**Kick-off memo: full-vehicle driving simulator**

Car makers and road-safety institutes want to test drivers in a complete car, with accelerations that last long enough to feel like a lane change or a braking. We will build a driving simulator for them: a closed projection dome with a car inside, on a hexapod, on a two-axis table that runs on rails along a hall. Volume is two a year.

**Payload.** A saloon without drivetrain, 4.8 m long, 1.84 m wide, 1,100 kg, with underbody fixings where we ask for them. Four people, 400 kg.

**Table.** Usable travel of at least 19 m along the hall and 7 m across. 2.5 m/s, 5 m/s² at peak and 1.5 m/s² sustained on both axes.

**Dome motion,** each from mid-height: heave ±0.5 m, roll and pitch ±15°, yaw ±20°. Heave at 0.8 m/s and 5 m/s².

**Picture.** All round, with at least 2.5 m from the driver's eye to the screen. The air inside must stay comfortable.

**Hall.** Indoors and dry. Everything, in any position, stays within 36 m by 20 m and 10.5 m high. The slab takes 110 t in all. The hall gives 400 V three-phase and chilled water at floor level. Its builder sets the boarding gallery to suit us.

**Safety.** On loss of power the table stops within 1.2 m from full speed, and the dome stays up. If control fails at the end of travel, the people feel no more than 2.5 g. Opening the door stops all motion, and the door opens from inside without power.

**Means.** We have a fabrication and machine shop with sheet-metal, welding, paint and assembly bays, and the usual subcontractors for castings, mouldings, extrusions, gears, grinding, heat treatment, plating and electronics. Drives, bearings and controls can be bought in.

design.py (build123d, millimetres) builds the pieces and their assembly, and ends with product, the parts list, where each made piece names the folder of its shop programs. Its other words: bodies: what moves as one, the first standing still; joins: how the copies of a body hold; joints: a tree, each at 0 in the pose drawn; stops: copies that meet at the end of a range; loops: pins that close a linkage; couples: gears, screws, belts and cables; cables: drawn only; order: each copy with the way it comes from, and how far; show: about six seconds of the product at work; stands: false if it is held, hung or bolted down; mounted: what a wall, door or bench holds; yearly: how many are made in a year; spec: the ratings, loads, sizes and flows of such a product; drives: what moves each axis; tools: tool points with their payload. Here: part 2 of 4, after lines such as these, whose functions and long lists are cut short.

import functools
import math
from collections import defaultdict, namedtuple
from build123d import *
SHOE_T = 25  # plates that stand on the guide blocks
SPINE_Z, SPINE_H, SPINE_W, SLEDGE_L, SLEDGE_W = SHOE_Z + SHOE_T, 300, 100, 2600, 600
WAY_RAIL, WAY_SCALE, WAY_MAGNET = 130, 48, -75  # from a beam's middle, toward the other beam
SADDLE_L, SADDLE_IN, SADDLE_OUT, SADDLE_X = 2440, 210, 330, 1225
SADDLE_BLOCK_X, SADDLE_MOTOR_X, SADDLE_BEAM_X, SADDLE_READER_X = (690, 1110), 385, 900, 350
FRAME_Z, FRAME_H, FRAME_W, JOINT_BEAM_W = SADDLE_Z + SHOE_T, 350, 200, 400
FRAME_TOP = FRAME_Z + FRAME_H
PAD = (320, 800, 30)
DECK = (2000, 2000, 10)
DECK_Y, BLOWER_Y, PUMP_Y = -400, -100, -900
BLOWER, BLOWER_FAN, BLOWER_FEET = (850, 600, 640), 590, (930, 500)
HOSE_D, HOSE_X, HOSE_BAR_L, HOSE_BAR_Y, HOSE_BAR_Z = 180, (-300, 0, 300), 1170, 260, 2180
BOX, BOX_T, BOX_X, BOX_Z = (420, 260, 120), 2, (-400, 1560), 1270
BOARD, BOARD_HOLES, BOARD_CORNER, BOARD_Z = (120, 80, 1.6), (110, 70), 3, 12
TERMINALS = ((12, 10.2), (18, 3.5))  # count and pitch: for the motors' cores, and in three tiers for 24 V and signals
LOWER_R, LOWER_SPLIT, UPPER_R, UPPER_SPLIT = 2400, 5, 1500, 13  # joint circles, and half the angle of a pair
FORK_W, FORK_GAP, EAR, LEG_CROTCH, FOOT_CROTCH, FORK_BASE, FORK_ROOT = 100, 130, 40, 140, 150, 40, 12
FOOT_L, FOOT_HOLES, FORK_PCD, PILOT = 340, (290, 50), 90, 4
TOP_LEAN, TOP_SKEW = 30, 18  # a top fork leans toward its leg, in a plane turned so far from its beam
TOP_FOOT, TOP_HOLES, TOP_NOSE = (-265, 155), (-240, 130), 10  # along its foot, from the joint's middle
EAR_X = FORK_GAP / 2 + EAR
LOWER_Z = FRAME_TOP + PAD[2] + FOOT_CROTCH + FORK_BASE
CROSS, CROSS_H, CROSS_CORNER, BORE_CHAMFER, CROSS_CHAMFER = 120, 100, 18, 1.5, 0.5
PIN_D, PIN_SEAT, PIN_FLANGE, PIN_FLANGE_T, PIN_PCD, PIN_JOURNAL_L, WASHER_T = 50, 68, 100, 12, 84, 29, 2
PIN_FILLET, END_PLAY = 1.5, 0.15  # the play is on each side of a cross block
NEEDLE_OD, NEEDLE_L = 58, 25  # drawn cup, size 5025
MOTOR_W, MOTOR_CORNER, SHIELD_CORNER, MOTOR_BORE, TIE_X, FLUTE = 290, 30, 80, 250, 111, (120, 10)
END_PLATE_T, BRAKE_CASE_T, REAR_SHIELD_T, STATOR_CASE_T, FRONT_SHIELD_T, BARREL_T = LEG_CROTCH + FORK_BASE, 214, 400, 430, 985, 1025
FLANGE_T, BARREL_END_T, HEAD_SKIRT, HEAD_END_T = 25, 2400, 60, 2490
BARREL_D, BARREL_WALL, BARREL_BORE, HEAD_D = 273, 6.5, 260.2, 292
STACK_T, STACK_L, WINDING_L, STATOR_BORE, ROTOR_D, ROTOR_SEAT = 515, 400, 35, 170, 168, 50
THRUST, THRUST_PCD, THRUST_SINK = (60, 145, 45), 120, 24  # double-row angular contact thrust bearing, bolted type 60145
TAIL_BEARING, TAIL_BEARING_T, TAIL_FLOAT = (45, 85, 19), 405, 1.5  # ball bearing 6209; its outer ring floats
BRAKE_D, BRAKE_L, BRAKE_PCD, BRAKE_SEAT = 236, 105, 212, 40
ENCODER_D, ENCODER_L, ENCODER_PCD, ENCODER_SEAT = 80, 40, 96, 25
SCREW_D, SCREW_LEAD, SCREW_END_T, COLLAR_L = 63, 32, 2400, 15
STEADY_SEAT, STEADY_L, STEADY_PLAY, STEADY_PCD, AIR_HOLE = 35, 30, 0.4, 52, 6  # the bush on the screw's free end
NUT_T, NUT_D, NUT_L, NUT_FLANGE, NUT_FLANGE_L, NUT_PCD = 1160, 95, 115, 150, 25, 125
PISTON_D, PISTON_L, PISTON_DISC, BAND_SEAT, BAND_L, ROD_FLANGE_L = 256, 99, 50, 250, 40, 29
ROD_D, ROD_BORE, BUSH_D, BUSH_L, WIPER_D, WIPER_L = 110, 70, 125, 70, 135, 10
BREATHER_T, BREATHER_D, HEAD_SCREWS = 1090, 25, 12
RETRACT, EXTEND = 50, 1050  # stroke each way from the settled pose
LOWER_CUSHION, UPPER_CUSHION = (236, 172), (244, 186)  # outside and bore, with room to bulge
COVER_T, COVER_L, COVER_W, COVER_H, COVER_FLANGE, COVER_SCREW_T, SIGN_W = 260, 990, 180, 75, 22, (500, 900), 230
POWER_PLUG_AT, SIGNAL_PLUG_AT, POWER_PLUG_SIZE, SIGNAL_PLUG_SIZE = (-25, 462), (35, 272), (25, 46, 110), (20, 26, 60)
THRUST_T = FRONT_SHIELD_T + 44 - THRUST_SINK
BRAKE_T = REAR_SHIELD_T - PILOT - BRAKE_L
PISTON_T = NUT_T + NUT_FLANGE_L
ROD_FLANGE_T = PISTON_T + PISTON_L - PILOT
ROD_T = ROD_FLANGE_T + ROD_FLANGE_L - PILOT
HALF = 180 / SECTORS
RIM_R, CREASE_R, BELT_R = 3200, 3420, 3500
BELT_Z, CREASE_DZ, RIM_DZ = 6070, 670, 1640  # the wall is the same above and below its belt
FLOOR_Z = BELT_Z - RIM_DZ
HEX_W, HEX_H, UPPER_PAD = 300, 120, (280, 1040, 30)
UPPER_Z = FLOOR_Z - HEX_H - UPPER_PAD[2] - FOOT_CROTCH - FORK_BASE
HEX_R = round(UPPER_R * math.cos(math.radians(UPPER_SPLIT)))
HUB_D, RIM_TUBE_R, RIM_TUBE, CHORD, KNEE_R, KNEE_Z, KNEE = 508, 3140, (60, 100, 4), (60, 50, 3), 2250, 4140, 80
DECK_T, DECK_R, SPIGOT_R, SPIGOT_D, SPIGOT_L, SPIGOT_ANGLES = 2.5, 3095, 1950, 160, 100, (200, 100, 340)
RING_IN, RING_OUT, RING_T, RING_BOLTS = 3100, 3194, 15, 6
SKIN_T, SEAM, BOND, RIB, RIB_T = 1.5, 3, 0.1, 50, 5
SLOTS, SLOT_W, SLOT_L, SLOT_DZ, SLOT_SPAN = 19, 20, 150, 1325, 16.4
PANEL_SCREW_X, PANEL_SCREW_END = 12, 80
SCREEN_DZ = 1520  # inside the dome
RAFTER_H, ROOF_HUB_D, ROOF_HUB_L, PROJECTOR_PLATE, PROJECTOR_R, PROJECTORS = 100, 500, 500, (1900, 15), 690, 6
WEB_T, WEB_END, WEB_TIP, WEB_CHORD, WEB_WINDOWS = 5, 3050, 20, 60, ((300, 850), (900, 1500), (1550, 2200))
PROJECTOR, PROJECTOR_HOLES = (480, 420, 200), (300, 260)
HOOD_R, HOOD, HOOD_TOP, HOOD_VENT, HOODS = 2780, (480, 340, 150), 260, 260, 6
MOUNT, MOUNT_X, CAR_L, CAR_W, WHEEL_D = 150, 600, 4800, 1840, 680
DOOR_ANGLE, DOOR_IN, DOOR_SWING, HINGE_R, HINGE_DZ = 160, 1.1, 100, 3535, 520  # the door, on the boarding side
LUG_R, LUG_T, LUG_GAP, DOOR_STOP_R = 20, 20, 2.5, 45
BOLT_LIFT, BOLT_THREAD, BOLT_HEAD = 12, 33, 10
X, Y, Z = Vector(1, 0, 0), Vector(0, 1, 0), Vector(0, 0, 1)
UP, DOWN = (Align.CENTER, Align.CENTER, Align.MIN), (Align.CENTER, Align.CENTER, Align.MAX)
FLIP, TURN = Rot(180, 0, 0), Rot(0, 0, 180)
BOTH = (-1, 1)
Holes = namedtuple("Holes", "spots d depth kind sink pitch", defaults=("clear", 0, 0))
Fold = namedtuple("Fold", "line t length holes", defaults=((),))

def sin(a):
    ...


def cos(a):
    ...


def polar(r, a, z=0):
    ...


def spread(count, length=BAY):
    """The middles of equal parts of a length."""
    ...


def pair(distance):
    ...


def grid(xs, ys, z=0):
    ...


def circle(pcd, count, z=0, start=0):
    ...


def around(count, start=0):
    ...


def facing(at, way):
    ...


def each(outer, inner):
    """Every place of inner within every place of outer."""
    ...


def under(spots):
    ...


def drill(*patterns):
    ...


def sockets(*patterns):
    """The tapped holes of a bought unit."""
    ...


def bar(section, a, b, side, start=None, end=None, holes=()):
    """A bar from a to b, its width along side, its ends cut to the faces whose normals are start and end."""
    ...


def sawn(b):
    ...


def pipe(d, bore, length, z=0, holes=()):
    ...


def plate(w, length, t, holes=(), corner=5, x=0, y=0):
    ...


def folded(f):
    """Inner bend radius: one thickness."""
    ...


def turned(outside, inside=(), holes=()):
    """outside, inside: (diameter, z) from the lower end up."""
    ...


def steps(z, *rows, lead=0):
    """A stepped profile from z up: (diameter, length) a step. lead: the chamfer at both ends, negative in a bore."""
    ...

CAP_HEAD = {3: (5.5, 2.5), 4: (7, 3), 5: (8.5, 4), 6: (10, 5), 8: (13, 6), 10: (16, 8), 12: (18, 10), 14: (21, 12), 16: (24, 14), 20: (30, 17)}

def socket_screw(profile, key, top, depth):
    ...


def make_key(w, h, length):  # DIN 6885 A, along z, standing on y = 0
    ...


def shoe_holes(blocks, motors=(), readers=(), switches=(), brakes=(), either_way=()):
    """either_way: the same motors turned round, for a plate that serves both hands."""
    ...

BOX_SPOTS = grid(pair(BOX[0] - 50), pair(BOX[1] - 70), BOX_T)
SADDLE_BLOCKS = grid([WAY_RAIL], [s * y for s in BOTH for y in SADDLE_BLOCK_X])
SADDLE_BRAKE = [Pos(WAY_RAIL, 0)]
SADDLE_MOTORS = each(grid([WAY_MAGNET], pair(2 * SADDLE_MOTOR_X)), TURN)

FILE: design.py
SADDLE_READER, SADDLE_SWITCH = [Pos(WAY_SCALE + 1, SADDLE_READER_X)], [Pos(WAY_RAIL + 44, -SADDLE_READER_X)]
SADDLE_HOLES = shoe_holes(SADDLE_BLOCKS + SADDLE_BRAKE, SADDLE_MOTORS, SADDLE_READER, SADDLE_SWITCH, SADDLE_BRAKE)
SADDLE_RIB = bar((SPINE_W, SPINE_H, 10), *[(WAY_MAGNET, y, SHOE_T + SPINE_H / 2) for y in pair(2 * SADDLE_BEAM_X - FRAME_W)], X)


def make_saddle_rib():  # holds the primaries up against the magnets' pull
    return sawn(SADDLE_RIB)


def make_saddle():
    return plate(SADDLE_IN + SADDLE_OUT, SADDLE_L, SHOE_T, SADDLE_HOLES, 20, x=(SADDLE_IN - SADDLE_OUT) / 2)


def leg_frames(base, side):
    """For the leg that rises from the pair at that angle, to that side: its own frame, and those of its foot fork and top fork."""
    low, high = polar(LOWER_R, base + side * LOWER_SPLIT, LOWER_Z), polar(UPPER_R, base + side * (60 - UPPER_SPLIT), UPPER_Z)
    across = (high - low).cross(-Z).normalized()
    top = Plane(high, x_dir=polar(1, base - side * (30 + TOP_SKEW)), z_dir=-Z).location * Rot(0, TOP_LEAN, 0)
    return Plane(low, x_dir=across, z_dir=high - low).location, Plane(low, x_dir=across, z_dir=Z).location, top


def lean_axis(frame, top):
    """The pin of the fork on a leg's rod."""
    return frame.z_axis.direction.cross(top.x_axis.direction).normalized()


PAIRS = (210, 330, 90)
LEGS = [leg_frames(base, side) for base in PAIRS for side in BOTH]
LEG_L = (LEGS[0][2].position - LEGS[0][1].position).length
FOOT_SPOTS = grid(*map(pair, FOOT_HOLES), -FOOT_CROTCH)
LOWER_PAD = Pos(LOWER_R - 10, 0, FRAME_TOP)
LOWER_PAD_HOLES = [Holes([LOWER_PAD.inverse() * leg_frames(0, side)[1] * s * Pos(0, 0, -FORK_BASE) for side in BOTH for s in FOOT_SPOTS], 20, PAD[2], "tap")]


def make_lower_pad():
    return plate(*PAD, LOWER_PAD_HOLES, 40)


BLOWER_SPOTS, PUMP_SPOTS = grid(*map(pair, BLOWER_FEET), 10), grid(pair(160), pair(160), 10)
COOLER_PORTS = [facing((BLOWER[0] / 2, y, 120), X) for y in pair(200)]
PUMP_PORTS = [facing(60 * way + 60 * Z, way) for way in (X, -Y)]  # in, out
DECK_HOLES = [Holes([Pos(0, y - DECK_Y, DECK[2] - 10) * s for y, spots in ((BLOWER_Y, BLOWER_SPOTS), (PUMP_Y, PUMP_SPOTS)) for s in spots], 10, DECK[2], "tap")]


def make_carriage_deck():
    return plate(*DECK, DECK_HOLES, 30)


def make_blower_case():
    """Cools the dome's air, which leaves by three spigots on top, and the water of the carriage's linear motors."""
    w, deep, h = BLOWER
    with BuildPart() as case:
        Box(w, deep, h, align=UP)
        fillet(case.edges().filter_by(Axis.Y).group_by(Axis.Z)[-1], 40)
        add(plate(BLOWER_FEET[0] + 50, deep, 10, [Holes(BLOWER_SPOTS, 11, 10)]))
        with Locations(*grid(HOSE_X, [0], h)):
            Cylinder(SPIGOT_D / 2, 80, align=UP)
        with Locations(*COOLER_PORTS):
            Cylinder(12, 30, align=UP)
        with Locations((0, 0, 20)):
            Box(w - 40, deep - 40, h - 60, align=UP, mode=Mode.SUBTRACT)
        with Locations(*grid(HOSE_X, [0], h)):
            Cylinder(SPIGOT_D / 2 - 2, 200, mode=Mode.SUBTRACT)
        with Locations(facing((0, -deep / 2, h / 2), -Y)):
            Cylinder(BLOWER_FAN / 2 - 20, 60, mode=Mode.SUBTRACT)
    return case.part


def make_blower_fan():
    with BuildPart() as fan:
        add(pipe(BLOWER_FAN, BLOWER_FAN - 40, 160))
        Cylinder(90, 200, align=UP)
        with Locations(*each(around(9), Pos(185, 0, 80) * Rot(35, 0, 0))):
            Box(220, 170, 5)
        with BuildSketch(Plane.XY.offset(156)):  # finger guard, with gaps of 8
            for r in range(270, 100, -12):
                Circle(r)
                Circle(r - 4, mode=Mode.SUBTRACT)
            Rectangle(BLOWER_FAN - 20, 10)
            Rectangle(10, BLOWER_FAN - 20)
        extrude(amount=4)
    return fan.part


def make_pump():
    """Circulates the cooling water of the carriage's linear motors."""
    with BuildPart() as pump:
        add(plate(200, 200, 10, [Holes(PUMP_SPOTS, 11, 10)], 15))
        add(turned(steps(10, (130, 100), (100, 50), (170, 20), (160, 250), (172, 70), lead=8)))
        with Locations(*each(around(12), Pos(82, 0, 200))):  # cooling ribs
            Box(14, 5, 210, align=UP)
        with Locations((-105, 0, 320)):
            Box(60, 100, 110)
        with Locations(*PUMP_PORTS):
            Cylinder(12, 30, align=UP)
    return pump.part


GLAND_D, GLAND_BOSS = 40, 10
BOX_GLANDS = [facing((s * BOX[0] / 2, y, BOX[2] / 2), s * X) for s in BOTH for y in spread(4, BOX[1] - 40)]
BOX_LID_TAPS = Holes(grid(pair(BOX[0] - 20), pair(BOX[1] - 20), BOX[2]), 6, 16, "tap")
BOARD_AT, TERMINALS_AT = Pos(-80, 0, BOARD_Z), Pos(90, 0, BOX_T)
BOX_BOARD_TAPS = Holes(each([BOARD_AT], grid(*map(pair, BOARD_HOLES))), 3, 9, "tap")
BOX_RAIL_TAPS = Holes(grid([TERMINALS_AT.position.X], pair(200), BOX_T + 8), 5, 9, "tap")


def make_junction_box():
    with BuildPart() as box:
        Box(*BOX, align=UP)
        with Locations((0, 0, BOX_T)):
            Box(BOX[0] - 2 * BOX_T, BOX[1] - 2 * BOX_T, BOX[2], align=UP, mode=Mode.SUBTRACT)
        with Locations(*BOX_LID_TAPS.spots):
            Box(20, 20, 20, align=DOWN)
        for taps in (BOX_BOARD_TAPS, BOX_RAIL_TAPS):
            with Locations(*taps.spots):
                Cylinder(taps.d + 1, taps.spots[0].position.Z - 1, align=DOWN)
        with Locations(*BOX_GLANDS):
            Cylinder(GLAND_D / 2 + 5, GLAND_BOSS, align=DOWN)
        sockets(BOX_LID_TAPS, BOX_BOARD_TAPS, BOX_RAIL_TAPS, Holes(BOX_GLANDS, GLAND_D, GLAND_BOSS))
        drill(Holes(BOX_SPOTS, 9, BOX_T))
    return box.part


def make_junction_lid():
    return plate(BOX[0], BOX[1], BOX_T, [Holes(each(BOX_LID_TAPS.spots, Pos(0, 0, BOX_T - BOX[2])), 7, BOX_T)], 4)


def make_gland():  # M40 x 1.5, EN 62444; the top one at each end of a box has an insert for several thin cables
    with BuildPart() as gland:
        add(turned([*steps(-10, (GLAND_D, 10), (42, 32)), (34, 40)]))
        with BuildSketch():
            RegularPolygon(22, 6, major_radius=False)
        extrude(amount=8)
        Hole(14)
    return gland.part


def make_terminal_row():
    """Feed-through terminals on a 35 mm top-hat rail, EN 60715."""
    with BuildPart() as row:
        add(plate(35, 220, 2, [Holes(grid([0], pair(200), 2), 5.5, 2)], 1))
        for s, (count, pitch), other in zip(BOTH, TERMINALS, TERMINALS[::-1]):
            with Locations((0, s * math.prod(other) / 2)), GridLocations(1, pitch, 1, count):
                Box(70, pitch - 0.2, 50, align=UP)
    return row.part


def make_brake_board():
    return plate(*BOARD, [Holes(grid(*map(pair, BOARD_HOLES), BOARD[2]), 3.2, BOARD[2])], BOARD_CORNER)


# ================================================================ universal joints
EARS = [Plane(s * EAR_X * X, x_dir=Y, z_dir=s * X).location for s in BOTH]
PIN_SPOTS = circle(PIN_PCD, 4, start=45)
EAR_TAPS = Holes(each(EARS, PIN_SPOTS), 8, 18, "blind")
LEG_FORK_HOLES = Holes(circle(FORK_PCD, 6, -LEG_CROTCH), 11, FORK_BASE + PILOT)
FOOT_FORK_HOLES = Holes(FOOT_SPOTS, 22, FORK_BASE)
TOP_SEAT = Rot(0, -TOP_LEAN, 0)  # the frame of a top fork's slanted foot
TOP_FORK_HOLES = Holes(each([TOP_SEAT], grid(TOP_HOLES, pair(FOOT_HOLES[1]), -FOOT_CROTCH)), 22, FORK_BASE)
FORK_PILOT = ROD_BORE - 0.3  # the rod's bore is left as drawn


def fork_outline(crotch, foot):
    """A fork seen across its pin, with the joint's middle at the origin."""
    x, low, top = EAR_X, -crotch - FORK_BASE, FORK_W / 2
    side = [(foot / 2, low), (foot / 2, -crotch), (x, -crotch)] if foot else [(x, low)]
    side += [(x, top), (FORK_GAP / 2, top), (FORK_GAP / 2, -crotch)]
    with BuildSketch() as outline:
        Polygon(*side, *[(-u, v) for u, v in side[::-1]], align=None)
        fillet([v for v in outline.vertices() if abs(abs(v.X) - FORK_GAP / 2) + abs(v.Y + crotch) < 0.01], FORK_ROOT)
    return outline.sketch


def top_fork_outline(stock=0):
    """The ears of a leg fork on a slanted foot; stock: more metal under the foot."""
    def on_foot(u, w):
        return (u * cos(TOP_LEAN) - w * sin(TOP_LEAN), u * sin(TOP_LEAN) + w * cos(TOP_LEAN))

    (heel, toe), sole, top, gap = TOP_FOOT, -FOOT_CROTCH - FORK_BASE - stock, FORK_W / 2, FORK_GAP / 2
    foot = [on_foot(*p) for p in ((heel, -FOOT_CROTCH), (heel, sole), (toe, sole), (toe, -FOOT_CROTCH - TOP_NOSE), (toe - TOP_NOSE, -FOOT_CROTCH))]
    roots = [(x, (x * sin(TOP_LEAN) - FOOT_CROTCH) / cos(TOP_LEAN)) for x in pair(2 * EAR_X)]
    crotch = [(gap, -LEG_CROTCH), (-gap, -LEG_CROTCH)]
    with BuildSketch() as outline:
        Polygon(*foot, roots[1], (EAR_X, top), (gap, top), *crotch, (-gap, top), (-EAR_X, top), roots[0], align=None)
        fillet([outline.vertices().sort_by_distance((*p, 0))[0] for p in roots + crotch], FORK_ROOT)
    return outline.sketch


def fork(outline, holes, pilot=False):
    with BuildPart() as part:
        extrude(Plane.XZ * outline, amount=FORK_W / 2, both=True)
        with BuildSketch(Plane.YZ):  # round ends of the ears
            Rectangle(2 * FORK_W, FORK_W, align=(Align.CENTER, Align.MIN))
            Circle(FORK_W / 2, mode=Mode.SUBTRACT)
            Circle(PIN_SEAT / 2)
        extrude(amount=EAR_X, both=True, mode=Mode.SUBTRACT)
        if pilot:
            with Locations((0, 0, -LEG_CROTCH - FORK_BASE)):
                Cylinder(FORK_PILOT / 2, PILOT, align=DOWN)
        drill(EAR_TAPS, holes, Holes(EARS, PIN_SEAT, 1, sink=PIN_SEAT + 2 * BORE_CHAMFER))
    return part.part


def make_leg_fork():
    return fork(fork_outline(LEG_CROTCH, 0), LEG_FORK_HOLES, pilot=True)


def make_foot_fork():
    return fork(fork_outline(FOOT_CROTCH, FOOT_L), FOOT_FORK_HOLES)


def make_top_fork():
    return fork(top_fork_outline(), TOP_FORK_HOLES)


CROSS_FACES = [facing(way * CROSS / 2, way) for way in (X, -X, Y, -Y)]


def cross_outline(stock=0):
    with BuildSketch() as outline:
        Rectangle(CROSS + 2 * stock, CROSS + 2 * stock)
        chamfer(outline.vertices(), CROSS_CORNER + 2 * stock)
    return outline.sketch


def make_cross_block():
    with BuildPart() as block:
        extrude(cross_outline(), amount=CROSS_H / 2, both=True)
        drill(Holes(CROSS_FACES, NEEDLE_OD, CROSS / 2, sink=NEEDLE_OD + 2 * CROSS_CHAMFER))
    return block.part


PIN_SEAT_L = EAR_X - CROSS / 2 - WASHER_T - END_PLAY
PIN_PROFILE = steps(-PIN_SEAT_L - PIN_JOURNAL_L, (PIN_D - 0.04, PIN_JOURNAL_L), (PIN_SEAT - 0.04, PIN_SEAT_L), (PIN_FLANGE, PIN_FLANGE_T), lead=1)
PIN_HOLES = [Holes(each(PIN_SPOTS, Pos(0, 0, PIN_FLANGE_T)), 9, PIN_FLANGE_T)]


def make_trunnion():
    with BuildPart() as trunnion:
        add(turned(PIN_PROFILE))
        fillet([trunnion.edges().filter_by(GeomType.CIRCLE).filter_by_position(Axis.Z, z - 0.1, z + 0.1).sort_by(SortBy.RADIUS)[0] for z in (-PIN_SEAT_L, 0)], PIN_FILLET)
        drill(*PIN_HOLES)
    return trunnion.part


def make_needle_bearing():
    return pipe(NEEDLE_OD, PIN_D, NEEDLE_L, -NEEDLE_L)


def make_thrust_washer():
    return pipe(PIN_SEAT - 0.4, PIN_D + 2 * PIN_FILLET, WASHER_T)


# ================================================================ legs: each piece is drawn at its station on the leg's axis
TIES = grid(*map(pair, (2 * TIE_X, 2 * TIE_X)))
SPIGOT = MOTOR_BORE - 0.1


def tie_holes(top, depth):
    return Holes(each(TIES, Pos(0, 0, top)), 18, depth)


def motor_square(corner=MOTOR_CORNER):
    with BuildSketch() as square:
        RectangleRounded(MOTOR_W, MOTOR_W, corner)
    return square.sketch


def case_section(bore=MOTOR_BORE):
    """The extruded section of the motor case."""
    with BuildSketch() as section:
        add(motor_square())
        with PolarLocations(MOTOR_W / 2 - FLUTE[1] / 2, 4):
            Trapezoid(FLUTE[0] + 2 * FLUTE[1], FLUTE[1], 45, rotation=90, mode=Mode.SUBTRACT)
        Circle(bore / 2, mode=Mode.SUBTRACT)
        with Locations(*TIES):
            Circle(9, mode=Mode.SUBTRACT)
    return section.sketch


def case(start, end, holes):
    with BuildPart() as part:
        extrude(Pos(0, 0, start) * case_section(), amount=end - start)
        drill(*holes)
    return part.part


PLUG_Y = MOTOR_W / 2 - FLUTE[1]
POWER_PLUG, SIGNAL_PLUG = [Plane((x, PLUG_Y, t), x_dir=X, z_dir=Y).location for x, t in (POWER_PLUG_AT, SIGNAL_PLUG_AT)]
COVER_SCREW_X = COVER_W / 2 + COVER_FLANGE / 2 + 1
COVER_SPOTS = [facing((x, MOTOR_W / 2, t), Y) for x in pair(2 * COVER_SCREW_X) for t in COVER_SCREW_T]
STATOR_CASE_HOLES = [Holes([POWER_PLUG], POWER_PLUG_SIZE[0], 20, "tap", pitch=1.5), Holes(COVER_SPOTS, 6, 12, "blind")]
BRAKE_CASE_HOLES = [Holes([SIGNAL_PLUG], SIGNAL_PLUG_SIZE[0], 22, "tap", pitch=1.5)]


def make_stator_case():
    return case(STATOR_CASE_T, FRONT_SHIELD_T, STATOR_CASE_HOLES)


def make_brake_case():
    return case(BRAKE_CASE_T, REAR_SHIELD_T, BRAKE_CASE_HOLES)


def shield(outside, inside, holes):
    """A square plate with turned spigots and bores."""
    with BuildPart() as part:
        add(turned(outside, inside))
        extrude(Pos(0, 0, outside[0][1]) * motor_square(SHIELD_CORNER), amount=outside[-1][1] - outside[0][1], mode=Mode.INTERSECT)
        drill(*holes)
    return part.part


CORNERS = 346  # over the corners of the square
END_PLATE_L, REAR_SHIELD_L, FRONT_SHIELD_L = BRAKE_CASE_T - END_PLATE_T, STATOR_CASE_T - REAR_SHIELD_T, BARREL_T - FRONT_SHIELD_T
END_PLATE = (steps(END_PLATE_T, (CORNERS, END_PLATE_L), (SPIGOT, PILOT), lead=0.5), steps(END_PLATE_T, (ROD_BORE, END_PLATE_L + PILOT), lead=-0.5),
             [tie_holes(BRAKE_CASE_T, END_PLATE_L), Holes(under(circle(FORK_PCD, 6, END_PLATE_T, 90)), 10, END_PLATE_L + PILOT, "tap")])
REAR_SHIELD = (steps(REAR_SHIELD_T - PILOT, (SPIGOT, PILOT), (CORNERS, REAR_SHIELD_L), (SPIGOT, PILOT), lead=0.5),
               steps(REAR_SHIELD_T - PILOT, (72, TAIL_BEARING_T - TAIL_FLOAT - REAR_SHIELD_T + PILOT), (TAIL_BEARING[1], STATOR_CASE_T + PILOT - TAIL_BEARING_T + TAIL_FLOAT), lead=-1),
               [tie_holes(STATOR_CASE_T, REAR_SHIELD_L), Holes(under(circle(BRAKE_PCD, 6, REAR_SHIELD_T - PILOT, 30)), 8, 18, "blind")])
FRONT_SHIELD = (steps(FRONT_SHIELD_T - PILOT, (SPIGOT, PILOT), (CORNERS, FRONT_SHIELD_L), (BARREL_BORE - 0.1, PILOT), lead=0.5),
                steps(FRONT_SHIELD_T - PILOT, (100, THRUST_T - FRONT_SHIELD_T + PILOT), (THRUST[1], THRUST_SINK), lead=-1),
                [tie_holes(BARREL_T, FRONT_SHIELD_L), Holes(circle(THRUST_PCD, 8, THRUST_T), 8, THRUST_T - FRONT_SHIELD_T + PILOT, "tap")])


def make_end_plate():
    return shield(*END_PLATE)


def make_rear_shield():
    return shield(*REAR_SHIELD)


def make_front_shield():
    return shield(*FRONT_SHIELD)


def make_stator():
    with BuildPart() as stator:
        add(pipe(MOTOR_BORE - 0.1, STATOR_BORE, STACK_L, STACK_T))
        add(pipe(MOTOR_BORE - 10, STATOR_BORE + 6, STACK_L + 2 * WINDING_L, STACK_T - WINDING_L))
    return stator.part


ROTOR_KEY, BRAKE_KEY = (14, 9, 100), (12, 8, 70)
ROTOR_KEY_AT, BRAKE_KEY_AT = Pos(0, ROTOR_SEAT / 2 - 5.5, STACK_T + STACK_L - 80), Pos(0, BRAKE_SEAT / 2 - 5, BRAKE_T + BRAKE_L - 45)


def keyed(hub, key, at):
    with BuildPart() as part:
        add(hub)
        with Locations(at):
            Box(key[0], key[1] + 0.3, 1000, align=(Align.CENTER, Align.MIN, Align.CENTER), mode=Mode.SUBTRACT)
    return part.part


def make_rotor():
    return keyed(pipe(ROTOR_D, ROTOR_SEAT, STACK_L, STACK_T), ROTOR_KEY, ROTOR_KEY_AT)


LOCK_NUT, ROTOR_NUT = (THRUST[0], 90, 26), (ROTOR_SEAT, 75, 20)
THREAD_T = THRUST_T + THRUST[2] + COLLAR_L
ENCODER_T = BRAKE_T - ENCODER_L


def make_ball_screw():
    """Its end is ground by its maker to carry bearings, rotor, brake and encoder."""
    stations = [(ENCODER_SEAT, ENCODER_T + 4), (BRAKE_SEAT, BRAKE_T + 14), (TAIL_BEARING[0], TAIL_BEARING_T - 4), (49, TAIL_BEARING_T + TAIL_BEARING[2]), (ROTOR_SEAT, STACK_T - 25),
                (58, STACK_T + STACK_L), (THRUST[0], THRUST_T - 30), (80, THRUST_T + THRUST[2]), (SCREW_D, THREAD_T), (STEADY_SEAT, SCREW_END_T), (0, SCREW_END_T + STEADY_L)]
    with BuildPart() as screw:
        add(turned(steps(stations[0][1], *[(d, end - t) for (d, t), (_, end) in zip(stations, stations[1:])], lead=1)))
        add([ROTOR_KEY_AT * make_key(*ROTOR_KEY), BRAKE_KEY_AT * make_key(*BRAKE_KEY)], mode=Mode.SUBTRACT)
    return screw.part


STEADY = (steps(SCREW_END_T, (ROD_BORE - STEADY_PLAY, STEADY_L), lead=1), steps(SCREW_END_T, (STEADY_SEAT - 0.05, STEADY_L), lead=-1),
          [Holes(circle(STEADY_PCD, 6, SCREW_END_T + STEADY_L), AIR_HOLE, STEADY_L)])


def make_steady_bush():
    """Runs in the rod's bore, and keeps the screw's free end from whirling."""
    return turned(*STEADY)


NUT_HOLES = Holes(under(circle(NUT_PCD, 6, NUT_T, 30)), 13.5, NUT_FLANGE_L)


def make_ball_nut():
    return turned(steps(NUT_T, (NUT_FLANGE, NUT_FLANGE_L), (NUT_D - 0.04, NUT_L - NUT_FLANGE_L), lead=1), steps(NUT_T, (SCREW_D + 0.2, NUT_L)), [NUT_HOLES])


def shaft_nut(size, top):
    bore, d, length = size
    with BuildPart() as nut:
        add(pipe(d, bore, length, top - length))
        with Locations(*each(around(4), Pos(d / 2, 0, top))):  # for the hook spanner
            Box(6, 8, 2 * length, mode=Mode.SUBTRACT)
    return nut.part


def make_lock_nut():
    return shaft_nut(LOCK_NUT, THRUST_T)


def make_rotor_nut():
    return shaft_nut(ROTOR_NUT, STACK_T)


THRUST_HOLES = Holes(circle(THRUST_PCD, 8, THRUST_T + THRUST[2]), 9, THRUST[2])


def make_thrust_outer_ring():
    return pipe(THRUST[1], 96.2, THRUST[2], THRUST_T, [THRUST_HOLES])


def make_thrust_inner_ring():
    return pipe(96, THRUST[0], THRUST[2], THRUST_T)


def make_tail_outer_ring():
    return pipe(TAIL_BEARING[1], 65.2, TAIL_BEARING[2], TAIL_BEARING_T)


def make_tail_inner_ring():
    return pipe(65, TAIL_BEARING[0], TAIL_BEARING[2], TAIL_BEARING_T)


BRAKE_HOLES = Holes(under(circle(BRAKE_PCD, 6, BRAKE_T, 30)), 9, BRAKE_L)
ENCODER_TAPS = Holes(under(circle(ENCODER_PCD, 2, BRAKE_T)), 4, 10, "tap")
ENCODER_HOLES = Holes(under(circle(ENCODER_PCD, 2, BRAKE_T - 4)), 4.5, 4)


def make_brake_body():
    with BuildPart() as body:
        add(turned(steps(BRAKE_T, (BRAKE_D, BRAKE_L)), steps(BRAKE_T, (66, BRAKE_L - 12.6), (194, 12.6)), [BRAKE_HOLES]))
        sockets(ENCODER_TAPS)
    return body.part


def make_brake_disc():
    start = BRAKE_T + BRAKE_L - 80.3
    return keyed(turned(steps(start, (62, 68), (190, 12)), steps(start, (BRAKE_SEAT, 80))), BRAKE_KEY, BRAKE_KEY_AT)


def make_encoder_body():
    return turned(steps(ENCODER_T, (ENCODER_D, ENCODER_L - 4), (ENCODER_PCD + 14, 4)), steps(ENCODER_T, (20, 3), (41, ENCODER_L - 3)), [ENCODER_HOLES])


def make_encoder_hub():
    return pipe(40, ENCODER_SEAT, 28, ENCODER_T + 6)


PISTON = (steps(PISTON_T, (PISTON_D, PISTON_DISC - BAND_L), (BAND_SEAT, BAND_L), (NUT_FLANGE + 20, PISTON_L - PISTON_DISC), lead=1),
          steps(PISTON_T, (NUT_D, PISTON_L - PILOT), (NUT_FLANGE, PILOT), lead=-0.5),
          [Holes(under(circle(NUT_PCD, 6, PISTON_T, 30)), 13.5, PISTON_L), Holes(under(circle(210, 6, PISTON_T)), 24, PISTON_DISC)])  # the last let the air through
ROD_SCREW_SPOTS = under(circle(FORK_PCD, 6, ROD_FLANGE_T))
ROD_FLANGE = (steps(ROD_FLANGE_T, (NUT_FLANGE - 0.06, ROD_FLANGE_L), lead=0.5), steps(ROD_FLANGE_T, (SCREW_D + 3, ROD_FLANGE_L - PILOT), (ROD_D, PILOT), lead=-0.5),
              [Holes(ROD_SCREW_SPOTS, 11, ROD_FLANGE_L, sink=22.4), Holes(under(circle(NUT_PCD, 6, ROD_FLANGE_T, 30)), 12, ROD_FLANGE_L, "tap"),
               Holes(each(around(2, 15), facing((NUT_FLANGE / 2, 0, ROD_FLANGE_T + ROD_FLANGE_L / 2), X)), AIR_HOLE, (NUT_FLANGE - SCREW_D) / 2)])  # the last vent the rod's bore
ROD_END_T, ROD_FIT = LEG_L - LEG_CROTCH - FORK_BASE, ROD_D - 0.12
ROD_HOLES = [Holes(under(circle(FORK_PCD, 6, ROD_T)) + circle(FORK_PCD, 6, ROD_END_T, 90), 10, 28, "blind")]
HEAD_SPOTS = each(around(HEAD_SCREWS, 15), facing((HEAD_D / 2, 0, BARREL_END_T - HEAD_SKIRT / 2), X))
HEAD_LIP = HEAD_END_T - BARREL_END_T - BUSH_L - WIPER_L
HEAD = (steps(BARREL_END_T - HEAD_SKIRT, (HEAD_D, HEAD_END_T - BARREL_END_T + HEAD_SKIRT), lead=3),
        steps(BARREL_END_T - HEAD_SKIRT, (BARREL_D + 0.3, HEAD_SKIRT), (ROD_D + 4, HEAD_LIP), (BUSH_D, BUSH_L), (WIPER_D, WIPER_L), lead=-1),
        [Holes(HEAD_SPOTS, 9, 14, sink=18)])
BUSH = (steps(BARREL_END_T + HEAD_LIP, (BUSH_D + 0.1, BUSH_L), lead=1), steps(BARREL_END_T + HEAD_LIP, (ROD_D + 0.1, BUSH_L), lead=-1))  # pressing in closes its bore by 0.08
BARREL_FLANGE_HOLES = [tie_holes(FLANGE_T, FLANGE_T)]
BREATHER_AT = facing((0, BARREL_D / 2, BREATHER_T), Y)
BARREL_HOLES = [Holes(each(HEAD_SPOTS, Pos(0, 0, (BARREL_D - HEAD_D) / 2)), 8, BARREL_WALL + 1, "tap"),  # these screws work in shear only
                Holes([BREATHER_AT], BREATHER_D, BARREL_WALL + 1, "tap", pitch=1.5)]


def make_piston():
    return turned(*PISTON)


def make_guide_band():
    return pipe(BARREL_BORE - 0.15, BAND_SEAT + 0.1, BAND_L, PISTON_T + PISTON_DISC - BAND_L)


def make_rod_flange():
    return turned(*ROD_FLANGE)


def make_rod():
    return pipe(ROD_FIT, ROD_BORE, ROD_END_T - ROD_T, ROD_T, ROD_HOLES)


def make_barrel():
    return pipe(BARREL_D, BARREL_BORE, BARREL_END_T - BARREL_T, BARREL_T, BARREL_HOLES)


def make_breather():
    """Lets the air that the rod displaces in and out, through a sintered cap."""
    with BuildPart() as breather:
        add(turned([*steps(-6, (BREATHER_D, 6), (29, 8)), (24, 40)]))
        with BuildSketch():
            RegularPolygon(15, 6, major_radius=False)
        extrude(amount=8)
        with Locations((0, 0, 36)):
            Cylinder(9.5, 42, align=DOWN, mode=Mode.SUBTRACT)
    return breather.part


def make_barrel_flange():
    with BuildPart() as flange:
        with BuildSketch():
            add(motor_square())
            Circle(MOTOR_W / 2 + 10)
            Circle(BARREL_D / 2 + 0.1, mode=Mode.SUBTRACT)
        extrude(amount=FLANGE_T)
        drill(*BARREL_FLANGE_HOLES)
    return flange.part


def make_barrel_head():
    return turned(*HEAD)


def make_guide_bush():
    return turned(*BUSH)


def make_wiper():
    return pipe(WIPER_D, ROD_FIT, WIPER_L, HEAD_END_T - WIPER_L)


def make_lower_cushion():
    return pipe(*LOWER_CUSHION, PISTON_T - RETRACT - BARREL_T - PILOT, BARREL_T + PILOT)


def make_upper_cushion():
    start = PISTON_T + PISTON_DISC + EXTEND
    return pipe(*UPPER_CUSHION, BARREL_END_T - start, start)


TIE_L, PLUG_RISE = 920, 14


def make_tie_rod():  # class 8.8
    return turned(steps(-TIE_L, (16, TIE_L), lead=0.6))


def plug(thread, d, length):
    """An angled flange socket with its keyed plug in it; the cable leaves toward +y."""
    with BuildPart() as part:
        add(turned(steps(-9, (thread, 9), (d, d + PLUG_RISE + 4))))
        with Locations(facing((0, 0, d / 2 + PLUG_RISE), Y)):
            Cylinder(d / 2 - 2, length, align=UP)
            Cylinder(d / 2 + 2, length / 2, align=UP)
    return part.part


def make_power_plug():
    return plug(*POWER_PLUG_SIZE)


def make_signal_plug():
    return plug(*SIGNAL_PLUG_SIZE)


COVER_AT = Plane((0, MOTOR_W / 2, COVER_T + COVER_L / 2), x_dir=-X, z_dir=Y).location
COVER = Fold([(s * x, z) for s, way in ((-1, 1), (1, -1)) for x, z in [(COVER_W / 2 + COVER_FLANGE, 1), (COVER_W / 2, 1), (COVER_W / 2, COVER_H)][::way]], 2, COVER_L,
             [Holes([COVER_AT.inverse() * s * Pos(0, 0, 2) for s in COVER_SPOTS], 7, 2)])


def make_plug_cover():
    return folded(COVER)


def make_cover_plate():
    """With a hole over each of the cover's screws, for the driver."""
    return plate(SIGN_W, COVER_L, 2, [Holes(COVER.holes[0].spots, 10, 2)], 8)


# ================================================================ dome floor
HEX_Z, HEX_OUT, CHORD_Z = FLOOR_Z - HEX_H / 2, HEX_R + HEX_W / 2, FLOOR_Z - CHORD[1] / 2
RIM_IN, STRUT, KNEE_MID = RIM_TUBE_R - RIM_TUBE[0] / 2, (50, 40, 3), KNEE_Z + KNEE / 2
HEX_HALF = HEX_R * sin(30) / cos(30)
HEX_BEAM = bar((HEX_W, HEX_H, 8), (HEX_R, -HEX_HALF, HEX_Z), (HEX_R, HEX_HALF, HEX_Z), X, polar(1, 60), polar(1, 120))
SPOKE = bar((60, HEX_H - 20, 4), (HUB_D / 2, 0, HEX_Z + 10), (HEX_R - HEX_W / 2, 0, HEX_Z + 10), Y)
CHORD_END = math.sqrt(RIM_IN ** 2 - (CHORD[0] / 2) ** 2)
SQUARE_CHORD = bar(CHORD, (HEX_OUT, 0, CHORD_Z), (CHORD_END, 0, CHORD_Z), Y)
SKEW_CHORD = bar(CHORD, (HEX_OUT / cos(2 * HALF), 0, CHORD_Z), (CHORD_END, 0, CHORD_Z), Y, polar(1, -2 * HALF))
KNEE_POST = bar((KNEE, KNEE, 4), (KNEE_R, 0, KNEE_Z), (KNEE_R, 0, FLOOR_Z - CHORD[1]), Y)
OUTER_STRUT = bar(STRUT, (KNEE_R + KNEE / 2, 0, KNEE_MID), (CHORD_END, 0, FLOOR_Z - 75), Y, X, X)
INNER_STRUT = bar(STRUT, (HEX_OUT, 0, FLOOR_Z - 85), (KNEE_R - KNEE / 2, 0, KNEE_MID), Y, X, X)


def between(section, r0, r1, z, off):
    """A bar across one sector, from the side of the radial member at 0 degrees to the side of the next."""
    a, b = Vector(r0, off, z), polar(r1, 2 * HALF, z) - polar(off, 90 + 2 * HALF)
    return bar(section, a, b, Z, Y, polar(1, 90 + 2 * HALF))


KNEE_TIE = between((KNEE - 10, 60, 5), KNEE_R, KNEE_R, KNEE_MID, KNEE / 2)
FLOOR_DIAGONAL = between((40, 40, 3), KNEE_R + 150, RIM_IN - 150, CHORD_Z, CHORD[0] / 2)
RING_SPOTS = [Pos(polar(RIM_TUBE_R, 30 + a, RING_T)) for a in spread(RING_BOLTS, 60)]
RIM_HOLES = [Holes(each(RING_SPOTS, Pos(0, 0, RIM_TUBE[1] / 2 - RING_T)), 11, RIM_TUBE[2]),
             Holes(under(each(RING_SPOTS, Pos(0, 0, -RIM_TUBE[1] / 2 - RING_T))), 20, RIM_TUBE[2])]  # the screws go in through the lower wall
UPPER_PAD_AT = Rot(0, 0, 60) * Pos(HEX_R, 0, FLOOR_Z - HEX_H) * FLIP
UPPER_PAD_HOLES = [Holes([UPPER_PAD_AT.inverse() * leg_frames(60 - 60 * side, side)[2] * s * Pos(0, 0, -FORK_BASE) for side in BOTH for s in TOP_FORK_HOLES.spots], 20, UPPER_PAD[2], "tap")]
CAR_MOUNT = bar((MOUNT, MOUNT, 8), (-MOUNT / 2, 0, MOUNT / 2), (MOUNT / 2, 0, MOUNT / 2), Y, holes=[Holes([Pos(MOUNT / 2, 0, MOUNT / 2)], 18, 8)])


def make_hex_beam():
    return sawn(HEX_BEAM)


def make_spoke():
    return sawn(SPOKE)


def make_square_chord():
    return sawn(SQUARE_CHORD)


def make_skew_chord():
    return sawn(SKEW_CHORD)


def make_knee_post():
    return sawn(KNEE_POST)


def make_outer_strut():
    return sawn(OUTER_STRUT)


def make_inner_strut():
    return sawn(INNER_STRUT)


def make_knee_tie():
    return sawn(KNEE_TIE)


def make_floor_diagonal():
    return sawn(FLOOR_DIAGONAL)


def make_car_mount():
    return sawn(CAR_MOUNT)


def make_floor_hub():
    return pipe(HUB_D, HUB_D - 16, HEX_H)


def make_air_spigot():
    return pipe(SPIGOT_D, SPIGOT_D - 4, SPIGOT_L)


def make_upper_pad():
    return plate(*UPPER_PAD, UPPER_PAD_HOLES, 20)


def make_rim_arc():
    w, h, wall = RIM_TUBE
    with BuildPart() as arc:
        with BuildSketch(Plane.XZ):
            with Locations((RIM_TUBE_R, 0)):
                RectangleRounded(w, h, 2 * wall)
                RectangleRounded(w - 2 * wall, h - 2 * wall, wall, mode=Mode.SUBTRACT)
        revolve(axis=Axis.Z, revolution_arc=60)
        drill(*RIM_HOLES)
    return arc.part

def sector(inner, outer, start, end, t, holes=(), gap=0.5):
    """A flat piece of a ring, with half a seam taken off each straight edge."""
    with BuildPart() as flat:
        with BuildSketch():
            Circle(outer)
            Circle(inner, mode=Mode.SUBTRACT)
            for a, side in ((start, Align.MIN), (end, Align.MAX)):
                with Locations(Rot(0, 0, a) * Pos(0, gap if side == Align.MIN else -gap)):
                    Rectangle(4 * outer, 2 * outer, align=(Align.CENTER, side), mode=Mode.INTERSECT)
        extrude(amount=t)
        drill(*holes)
    return flat.part


def make_deck_sector():
    return sector(HUB_D / 2 - 8, DECK_R, -HALF, HALF, DECK_T)


def make_air_sector():
    return sector(HUB_D / 2 - 8, DECK_R, -HALF, HALF, DECK_T, [Holes([Pos(SPIGOT_R, 0, DECK_T)], SPIGOT_D - 6, DECK_T)])


# ================================================================ dome wall and roof
def wall_line(depth, rim=RIM_DZ):
    """Rim, crease and belt of the lower half of the wall as (radius, height from the belt), so deep under the outside."""
    def radius(r0, z0, r1, z1):
        slope = (r1 - r0) / (z1 - z0)
        return slope, r0 - slope * z0 - depth * math.hypot(1, slope)
    (a, b), (c, d) = radius(RIM_R, -RIM_DZ, CREASE_R, -CREASE_DZ), radius(CREASE_R, -CREASE_DZ, BELT_R, 0)
    z = (d - b) / (a - c)
    return [Vector(b - a * rim, 0, -rim), Vector(a * z + b, 0, z), Vector(d, 0, 0)]


def rib(a, b, start, end):
    made = bar((RIB, RIB, RIB_T), a, b, Y, start, end)
    top = -RIB / 2 if made.place.z_axis.direction.X < 0 else RIB / 2
    spots = [facing((x, y, top), (0, 0, top)) for x in (PANEL_SCREW_END, made.length - PANEL_SCREW_END) for y in pair(2 * PANEL_SCREW_X)]
    return made._replace(holes=[Holes(spots, 5, RIB_T, "tap")])


RIB_DEPTH = SKIN_T + BOND + RIB / 2
RIB_FOOT, RIB_CREASE, RIB_BELT = wall_line(RIB_DEPTH, RIM_DZ - RING_T)
RIB_MITRE = (RIB_CREASE - RIB_FOOT).normalized() + (RIB_BELT - RIB_CREASE).normalized()
RIM_RIB, BELT_RIB = rib(RIB_FOOT, RIB_CREASE, Z, RIB_MITRE), rib(RIB_CREASE, RIB_BELT, RIB_MITRE, Z)
STILE_IN, STILE_OUT = 0.4, 0.25  # beside the seam a rolled panel lies this far off the wall's cone, at its foot and at its head
DOOR_STILE = rib(wall_line(RIB_DEPTH + STILE_IN, RIM_DZ - 3 * RING_T)[0], wall_line(RIB_DEPTH)[1] + STILE_OUT * Y.cross(RIB_MITRE).normalized(), Z, RIB_MITRE)
RAFTER_Z = RIM_DZ - RING_T - RAFTER_H / 2
RAFTER = bar((RIB, RAFTER_H, 3), (ROOF_HUB_D / 2 - 20, 0, RAFTER_Z), (wall_line(RIB_DEPTH + RIB / 2, RAFTER_Z)[0].X, 0, RAFTER_Z), Y, None, Vector(RIM_DZ - CREASE_DZ, 0, CREASE_R - RIM_R))


def make_rim_rib():
    return sawn(RIM_RIB)


def make_belt_rib():
    return sawn(BELT_RIB)


def make_door_stile():
    return sawn(DOOR_STILE)


def make_rafter():
    return sawn(RAFTER)


def make_roof_web():
    """Makes a truss of the rafter above it, so that the projectors hang stiffly; x is the radius."""
    root, depth = ROOF_HUB_D / 2, ROOF_HUB_L - 10

    def chord(x):
        return (x, WEB_CHORD - depth + (depth - WEB_TIP) * (x - root) / (WEB_END - root))

    with BuildPart() as web:
        with BuildSketch():
            Polygon((root, 0), (root, -depth), (WEB_END, -WEB_TIP), (WEB_END, 0), align=None)
            for a, b in WEB_WINDOWS:
                Polygon((a, -WEB_CHORD / 2), chord(a), chord(b), (b, -WEB_CHORD / 2), align=None, mode=Mode.SUBTRACT)
        extrude(amount=WEB_T)
    return web.part


BASE_RING_HOLES = [Holes(RING_SPOTS, 10, RING_T, "tap")]


def make_base_ring():
    return sector(RING_IN, RING_OUT, 0, 60, RING_T, BASE_RING_HOLES, gap=0)


def make_top_ring():
    return sector(RING_IN, RING_OUT, 0, 60, RING_T, gap=0)


# A panel is a piece of a cylinder whose four corners lie on the wall's cone. place: its frame in the sector at 0 degrees,
# with the belt at z = 0; x runs round the dome, y up the slope, z inward, and the convex face touches z = 0.
Panel = namedtuple("Panel", "place radius corners middles slots screws notches")


def panel(low, high, half=HALF, ribs=None, rib_angle=HALF, vents=False, notches=()):
    lean = math.atan2(high.X - low.X, high.Z - low.Z)
    radius = round((low.X + high.X) / 2 / math.cos(lean))
    a, b = [Vector(p.X * cos(HALF) + (radius - math.sqrt(radius ** 2 - (p.X * sin(HALF)) ** 2)) / math.cos(lean), 0, p.Z) for p in (low, high)]
    frame = Plane(a, x_dir=-Y, z_dir=(-Y).cross(b - a))

    def seen(angle, z):
        p = frame.to_local_coords(polar(low.X + (high.X - low.X) * (z - low.Z) / (high.Z - low.Z), angle, z))
        return (p.X, p.Y)

    edge, z0, z1 = half - math.degrees(SEAM / 2 / low.X), low.Z + SEAM / 2, high.Z - SEAM / 2
    corners = [seen(edge, z0), seen(-edge, z0), seen(-edge, z1), seen(edge, z1)]
    middles = [(0, (z - a.Z) / frame.y_dir.Z) for z in (z0, z1)]
    slots = [seen(SLOT_SPAN * (k / (SLOTS - 1) - 0.5), -SLOT_DZ) for k in range(SLOTS)] if vents else []
    screws = []
    for s in BOTH if ribs else ():
        for spot in ribs.holes[0].spots:
            at = frame.location.inverse() * Rot(0, 0, s * rib_angle) * ribs.place * spot
            if s * (ribs.place * spot).position.Y < 0:  # the row of the rib that lies under this panel
                p = at.position
                screws.append(at * Pos(0, 0, (p.Z - radius + math.sqrt(radius ** 2 - p.X ** 2)) * -at.z_axis.direction.Z + 0.02))
    return Panel(frame.location, radius, corners, middles, slots, screws, [seen(s * edge, -HINGE_DZ) for s in notches])


NOTCH = (200, 2 * LUG_T + 20)


def panel_outline(p):
    with BuildSketch() as outline:
        with BuildLine():
            ThreePointArc(p.corners[0], p.middles[0], p.corners[1])
            Line(p.corners[1], p.corners[2])
            ThreePointArc(p.corners[2], p.middles[1], p.corners[3])
            Line(p.corners[3], p.corners[0])
        make_face()
        if p.slots:
            with Locations(*p.slots):
                Rectangle(SLOT_W, SLOT_L, mode=Mode.SUBTRACT)
        if p.notches:
            with Locations(*p.notches):
                Rectangle(*NOTCH, mode=Mode.SUBTRACT)
    return outline.sketch


def rolled(p):
    with BuildPart() as sheet:
        with BuildSketch(Plane.XZ):
            with Locations((0, p.radius)):
                Circle(p.radius)
                Circle(p.radius - SKIN_T, mode=Mode.SUBTRACT)
        extrude(amount=1200, both=True)
        extrude(Pos(0, 0, -10) * panel_outline(p), amount=200, dir=Z, mode=Mode.INTERSECT)
        if p.screws:
            drill(Holes(p.screws, 6, 2 * SKIN_T))
    return sheet.part


SKIN, SCREEN = wall_line(0), wall_line(RIB_DEPTH + RIB / 2 + BOND, SCREEN_DZ)
VENT_PANEL, BELT_PANEL = panel(*SKIN[:2], ribs=RIM_RIB, vents=True), panel(*SKIN[1:], ribs=BELT_RIB)
RIM_SCREEN, BELT_SCREEN = panel(*SCREEN[:2]), panel(*SCREEN[1:])
STILE_ANGLE = HALF - DOOR_IN
DOOR_VENT_PANEL = panel(*SKIN[:2], ribs=DOOR_STILE, rib_angle=STILE_ANGLE, vents=True)
DOOR_BELT_PANEL = panel(*SKIN[1:], ribs=BELT_RIB, rib_angle=STILE_ANGLE, notches=BOTH)
DOOR_HEAD_PANEL = panel(*SKIN[1:], ribs=BELT_RIB, rib_angle=STILE_ANGLE, notches=[1])
DOOR_RIM_SCREEN, DOOR_BELT_SCREEN = panel(*SCREEN[:2], half=STILE_ANGLE + 0.3), panel(*SCREEN[1:], half=STILE_ANGLE + 0.3)


def make_vent_panel():
    return rolled(VENT_PANEL)


def make_belt_panel():
    return rolled(BELT_PANEL)


def make_rim_screen():
    return rolled(RIM_SCREEN)


def make_belt_screen():
    return rolled(BELT_SCREEN)


def make_door_vent_panel():
    return rolled(DOOR_VENT_PANEL)


def make_door_belt_panel():
    return rolled(DOOR_BELT_PANEL)


def make_door_head_panel():
    return rolled(DOOR_HEAD_PANEL)


def make_door_rim_screen():
    return rolled(DOOR_RIM_SCREEN)


def make_door_belt_screen():
    return rolled(DOOR_BELT_SCREEN)


# Posts stand on a rib and lugs on a stile. Both are drawn about the hinge's axis: x points out of the dome, y toward the door.
def rib_face(dz):
    _, crease, belt = wall_line(SKIN_T + BOND)
    return belt.X + (crease.X - belt.X) * dz / -crease.Z


LUG_DZ = HINGE_DZ - LUG_GAP - LUG_T
LUG_ROOTS = [polar(rib_face(LUG_DZ), DOOR_IN) + polar(s * LUG_R, 90 + DOOR_IN) - HINGE_R * X for s in BOTH]
LUG_EDGES = [math.degrees(math.atan2(p.Y, p.X) + s * math.asin(LUG_R / p.length)) for s, p in zip(BOTH, LUG_ROOTS)]
DOOR_STOP = polar(DOOR_STOP_R, LUG_EDGES[1] - DOOR_SWING - math.degrees(math.asin((LUG_R + CAP_HEAD[12][0] / 2) / DOOR_STOP_R)))
LUG_EYE = Pos(0, 0, LUG_T)
HINGE_POST_HOLES, LATCH_POST_HOLES = [Holes([LUG_EYE], 10, LUG_T, "tap"), Holes([Pos(DOOR_STOP) * LUG_EYE], 12, LUG_T, "tap")], [Holes([LUG_EYE], 20, LUG_T, "tap", pitch=1.5)]
HINGE_LUG_HOLES, LATCH_LUG_HOLES = [Holes([LUG_EYE], 12.5, LUG_T)], [Holes([LUG_EYE], 13, LUG_T)]  # with room for the welding's scatter


def door_post(reach, holes):
    root = rib_face(HINGE_DZ) - HINGE_R
    with BuildPart() as part:
        with BuildSketch() as outline:
            Polygon((root, SEAM), (root + 15, SEAM), (-LUG_R, -LUG_R), (reach, -LUG_R), (reach, RIB / 2), (root, RIB / 2), align=None)
            fillet(outline.vertices().group_by(Axis.X)[-1], 12)
        extrude(amount=LUG_T)
        drill(*holes)
    return part.part


def door_lug(holes):
    with BuildPart() as part:
        with BuildSketch():
            Polygon(*LUG_ROOTS[::-1], polar(LUG_R, LUG_EDGES[0] + 90), polar(LUG_R, LUG_EDGES[1] - 90), align=None)
            Circle(LUG_R)
        extrude(amount=LUG_T)
        drill(*holes)
    return part.part


def make_hinge_post():
    return door_post(DOOR_STOP_R + 20, HINGE_POST_HOLES)


def make_latch_post():
    return door_post(LUG_R, LATCH_POST_HOLES)


def make_hinge_lug():
    return door_lug(HINGE_LUG_HOLES)


def make_latch_lug():
    return door_lug(LATCH_LUG_HOLES)


def make_hinge_washer():  # ISO 7089 M12
    return pipe(24, 13, LUG_GAP)


def make_hinge_pin():  # ISO 7379
    return socket_screw(steps(-16, (10, 16), (11.97, 25), (18, 9)), 6, 34, 5)


def make_bolt_body():
    """An index plunger with a position contact, pulled by its knob outside or by a Bowden cable inside; its lock nut bears on z = 0."""
    return turned(steps(-LUG_T, (20, LUG_T), (30, 10), (20, BOLT_THREAD - LUG_T - 10), (24, BOLT_HEAD)), steps(-LUG_T, (12.05, BOLT_THREAD + BOLT_HEAD)))


def make_bolt_pin():
    return turned(steps(-LUG_T - BOLT_LIFT, (12, BOLT_LIFT + BOLT_THREAD + BOLT_HEAD), (33, 32), lead=1))


def make_roof_hub():
    return pipe(ROOF_HUB_D, ROOF_HUB_D - 16, ROOF_HUB_L)


def make_roof_sector():
    return sector(ROOF_HUB_D / 2, RING_IN - 2, -HALF, HALF, SKIN_T, gap=1)


def make_hood_sector():
    return sector(ROOF_HUB_D / 2, RING_IN - 2, -HALF, HALF, SKIN_T, [Holes([Pos(HOOD_R, 0, SKIN_T)], HOOD_VENT, SKIN_T)], gap=1)


def make_roof_cap():
    return pipe(ROOF_HUB_D + 100, 30, SKIN_T)


ROOF_HOOD = Fold([(s * x, z) for s, way in ((-1, 1), (1, -1)) for x, z in [(HOOD[0] / 2 + 40, SKIN_T / 2), (HOOD[0] / 2, SKIN_T / 2), (HOOD_TOP / 2, HOOD[2])][::way]], SKIN_T, HOOD[1])


def make_roof_hood():
    return folded(ROOF_HOOD)


PROJECTOR_TAPS = Holes(grid(*map(pair, PROJECTOR_HOLES)), 6, 14, "tap")
PROJECTOR_PLACES = each(around(PROJECTORS, -HALF), Pos(PROJECTOR_R, 0))  # each under a rafter, with its screws clear on both sides
PROJECTOR_PLATE_HOLES = [Holes(each(PROJECTOR_PLACES, each(PROJECTOR_TAPS.spots, Pos(0, 0, PROJECTOR_PLATE[1]))), 7, PROJECTOR_PLATE[1]),
                         Holes(circle(2 * PROJECTOR_R, PROJECTORS, PROJECTOR_PLATE[1], 180 / PROJECTORS - HALF), 200, PROJECTOR_PLATE[1])]


def make_projector_plate():
    return pipe(PROJECTOR_PLATE[0], 200, PROJECTOR_PLATE[1], holes=PROJECTOR_PLATE_HOLES)


def make_projector():
    """It hangs from z = 0 and throws toward +x, a little downward."""
    with BuildPart() as projector:
        Box(*PROJECTOR, align=DOWN)
        fillet(projector.edges().filter_by(Axis.Z), 30)
        with Locations(facing((PROJECTOR[0] / 2 - 20, 0, -PROJECTOR[2] / 2), (cos(15), 0, -sin(15)))):
            Cylinder(60, 130, align=UP)
        with Locations(*grid(spread(8, 320), pair(PROJECTOR[1]), -PROJECTOR[2] / 2)):  # air slots
            Box(14, 10, 120, mode=Mode.SUBTRACT)
        sockets(PROJECTOR_TAPS)
    return projector.part


CAR_TAPS = Holes(under(grid(pair(2 * MOUNT_X), pair(2 * HEX_R), MOUNT)), 16, 40, "tap")
STOP_BUTTON = Holes([Pos(0, -350, 620)], 22, 45, "tap", pitch=1.5)
CAR_SIDE = [(0, 150), (0, 620), (150, 760), (1250, 930), (2050, 1410), (3250, 1430), (4150, 1050), (4750, 1000), (CAR_L, 150)]


def make_car():
    """A saloon without its drivetrain, nose toward -y, on the deck at z = 0."""
    with BuildPart() as car:
        with BuildSketch(Plane.YZ) as side:
            Polygon(*[(y - CAR_L / 2, z) for y, z in CAR_SIDE[::-1]], align=None)
            fillet(side.vertices(), 80)
        extrude(amount=CAR_W / 2, both=True)
        with BuildSketch(Plane.XZ):
            Polygon((-CAR_W / 2, 0), (CAR_W / 2, 0), (CAR_W / 2, 900), (620, 1450), (-620, 1450), (-CAR_W / 2, 900), align=None)
        extrude(amount=CAR_L, both=True, mode=Mode.INTERSECT)
        with Locations((0, 150, 260)):  # cabin
            Box(CAR_W - 260, 2100, 700, align=UP, mode=Mode.SUBTRACT)
        with BuildSketch(Plane.YZ):  # windows
            Polygon((-950, 950), (1650, 950), (1650, 1000), (820, 1370), (-330, 1350), align=None)
        extrude(amount=CAR_W, both=True, mode=Mode.SUBTRACT)
        with Locations((0, 250, 960)):
            Box(1150, 3300, 390, align=UP, mode=Mode.SUBTRACT)
        for x, y, w in ((-380, -50, 520), (380, -50, 520), (0, 850, 1400)):  # seats
            with Locations((x, y, 260)):
                Box(w, 500, 250, align=UP)
            with Locations(Pos(x, y + 220, 450) * Rot(-15, 0, 0)):
                Box(w, 120, 680, align=UP)
        with Locations(*STOP_BUTTON.spots):  # console
            Box(180, 500, 370, align=DOWN)
        with Locations(facing((380, -620, 900), (0, cos(25), sin(25)))):  # steering wheel on its loader
            Cylinder(185, 30)
            Cylinder(35, 400, align=DOWN)
        with Locations(*[facing((s * (CAR_W / 2 - 100), y, WHEEL_D / 2 + 5), X) for s in BOTH for y in pair(2 * HEX_R)]):
            Cylinder(WHEEL_D / 2, 230)
        sockets(CAR_TAPS, STOP_BUTTON)
    return car.part


def make_stop_button():  # 22 mm mounting hole, IEC 60947-5-5
    return turned([*steps(-40, (STOP_BUTTON.d, 40), (30, 12), (16, 8), (40, 8)), (24, 34)])


# ================================================================ where each copy goes, on which body, and in what order
places, bodies, joins = defaultdict(list), defaultdict(list, floor=[]), []


class Bench:
    """One stage of assembly: its steps, and the body that its pieces belong to."""

    def __init__(self, name, body, frame=Pos()):
        self.name, self.body, self.frame, self.steps = name, body, frame, []

    def way(self, way):
        return (self.frame * Pos(way)).position - self.frame.position

    def name_copies(self, piece, spots, body=None):
        names = []
        for spot in spots if isinstance(spots, list) else [spots]:
            places[piece].append(self.frame * spot)
            names.append(f"{piece}-{len(places[piece])}")
        bodies[body or self.body] += names
        return names

    def step(self, names, way, travel, then=()):
        path = [[round(v, 4) + 0 for v in move] for move in (travel * Vector(*way), *then)]
        self.steps.append({"put": names, "path": path} if then else {"put": names, "from": [round(v, 5) + 0 for v in way], "travel": travel})

    def put(self, piece, spots=Pos(), way=Z, travel=600, body=None, rounds=1, then=()):
        """way: where the copies come from, or None for each one's own z; then: the further moves on their way out. Copies that touch go in several rounds."""
        names = self.name_copies(piece, spots, body)
        ways = defaultdict(list)
        for k, (name, at) in enumerate(zip(names, places[piece][-len(names):])):
            ways[k % rounds, *(round(v, 5) + 0 for v in (self.way(way) if way else at.z_axis.direction))].append(name)
        for (_, *direction), same in sorted(ways.items()):
            self.step(same, direction, travel, then)
        return names

    def screw(self, piece, spots, body=None, then=()):
        return self.put(piece, spots, None, SCREWS[piece][2] + 5, body, then=then)

    def unit(self, parts, way, travel, at=Pos()):
        """The parts of one bought unit, each with its body, in one step."""
        names = [self.name_copies(piece, at, body)[0] for piece, body in parts]
        self.step(names, self.way(way), travel)
        return names

    def aside(self, name, body=None):
        return Bench(f"{self.name} {name}", body or self.body, self.frame)

    def take(self, group, way=Z, travel=600):
        self.steps.append({"group": group.name, "steps": group.steps})
        self.step(["@" + group.name], self.way(way), travel)


def join(kind, these, those):
    """Pairs them off; the shorter list is shared out evenly over the longer."""
    count = max(len(these), len(those))
    joins.extend([these[k * len(these) // count], those[k * len(those) // count], kind] for k in range(count))


def weld(these, those):  # MIG fillet and butt welds; TIG on the aluminium cage
    join("weld", these, those)


def shifted(names, by=1):
    return names[by:] + names[:by]
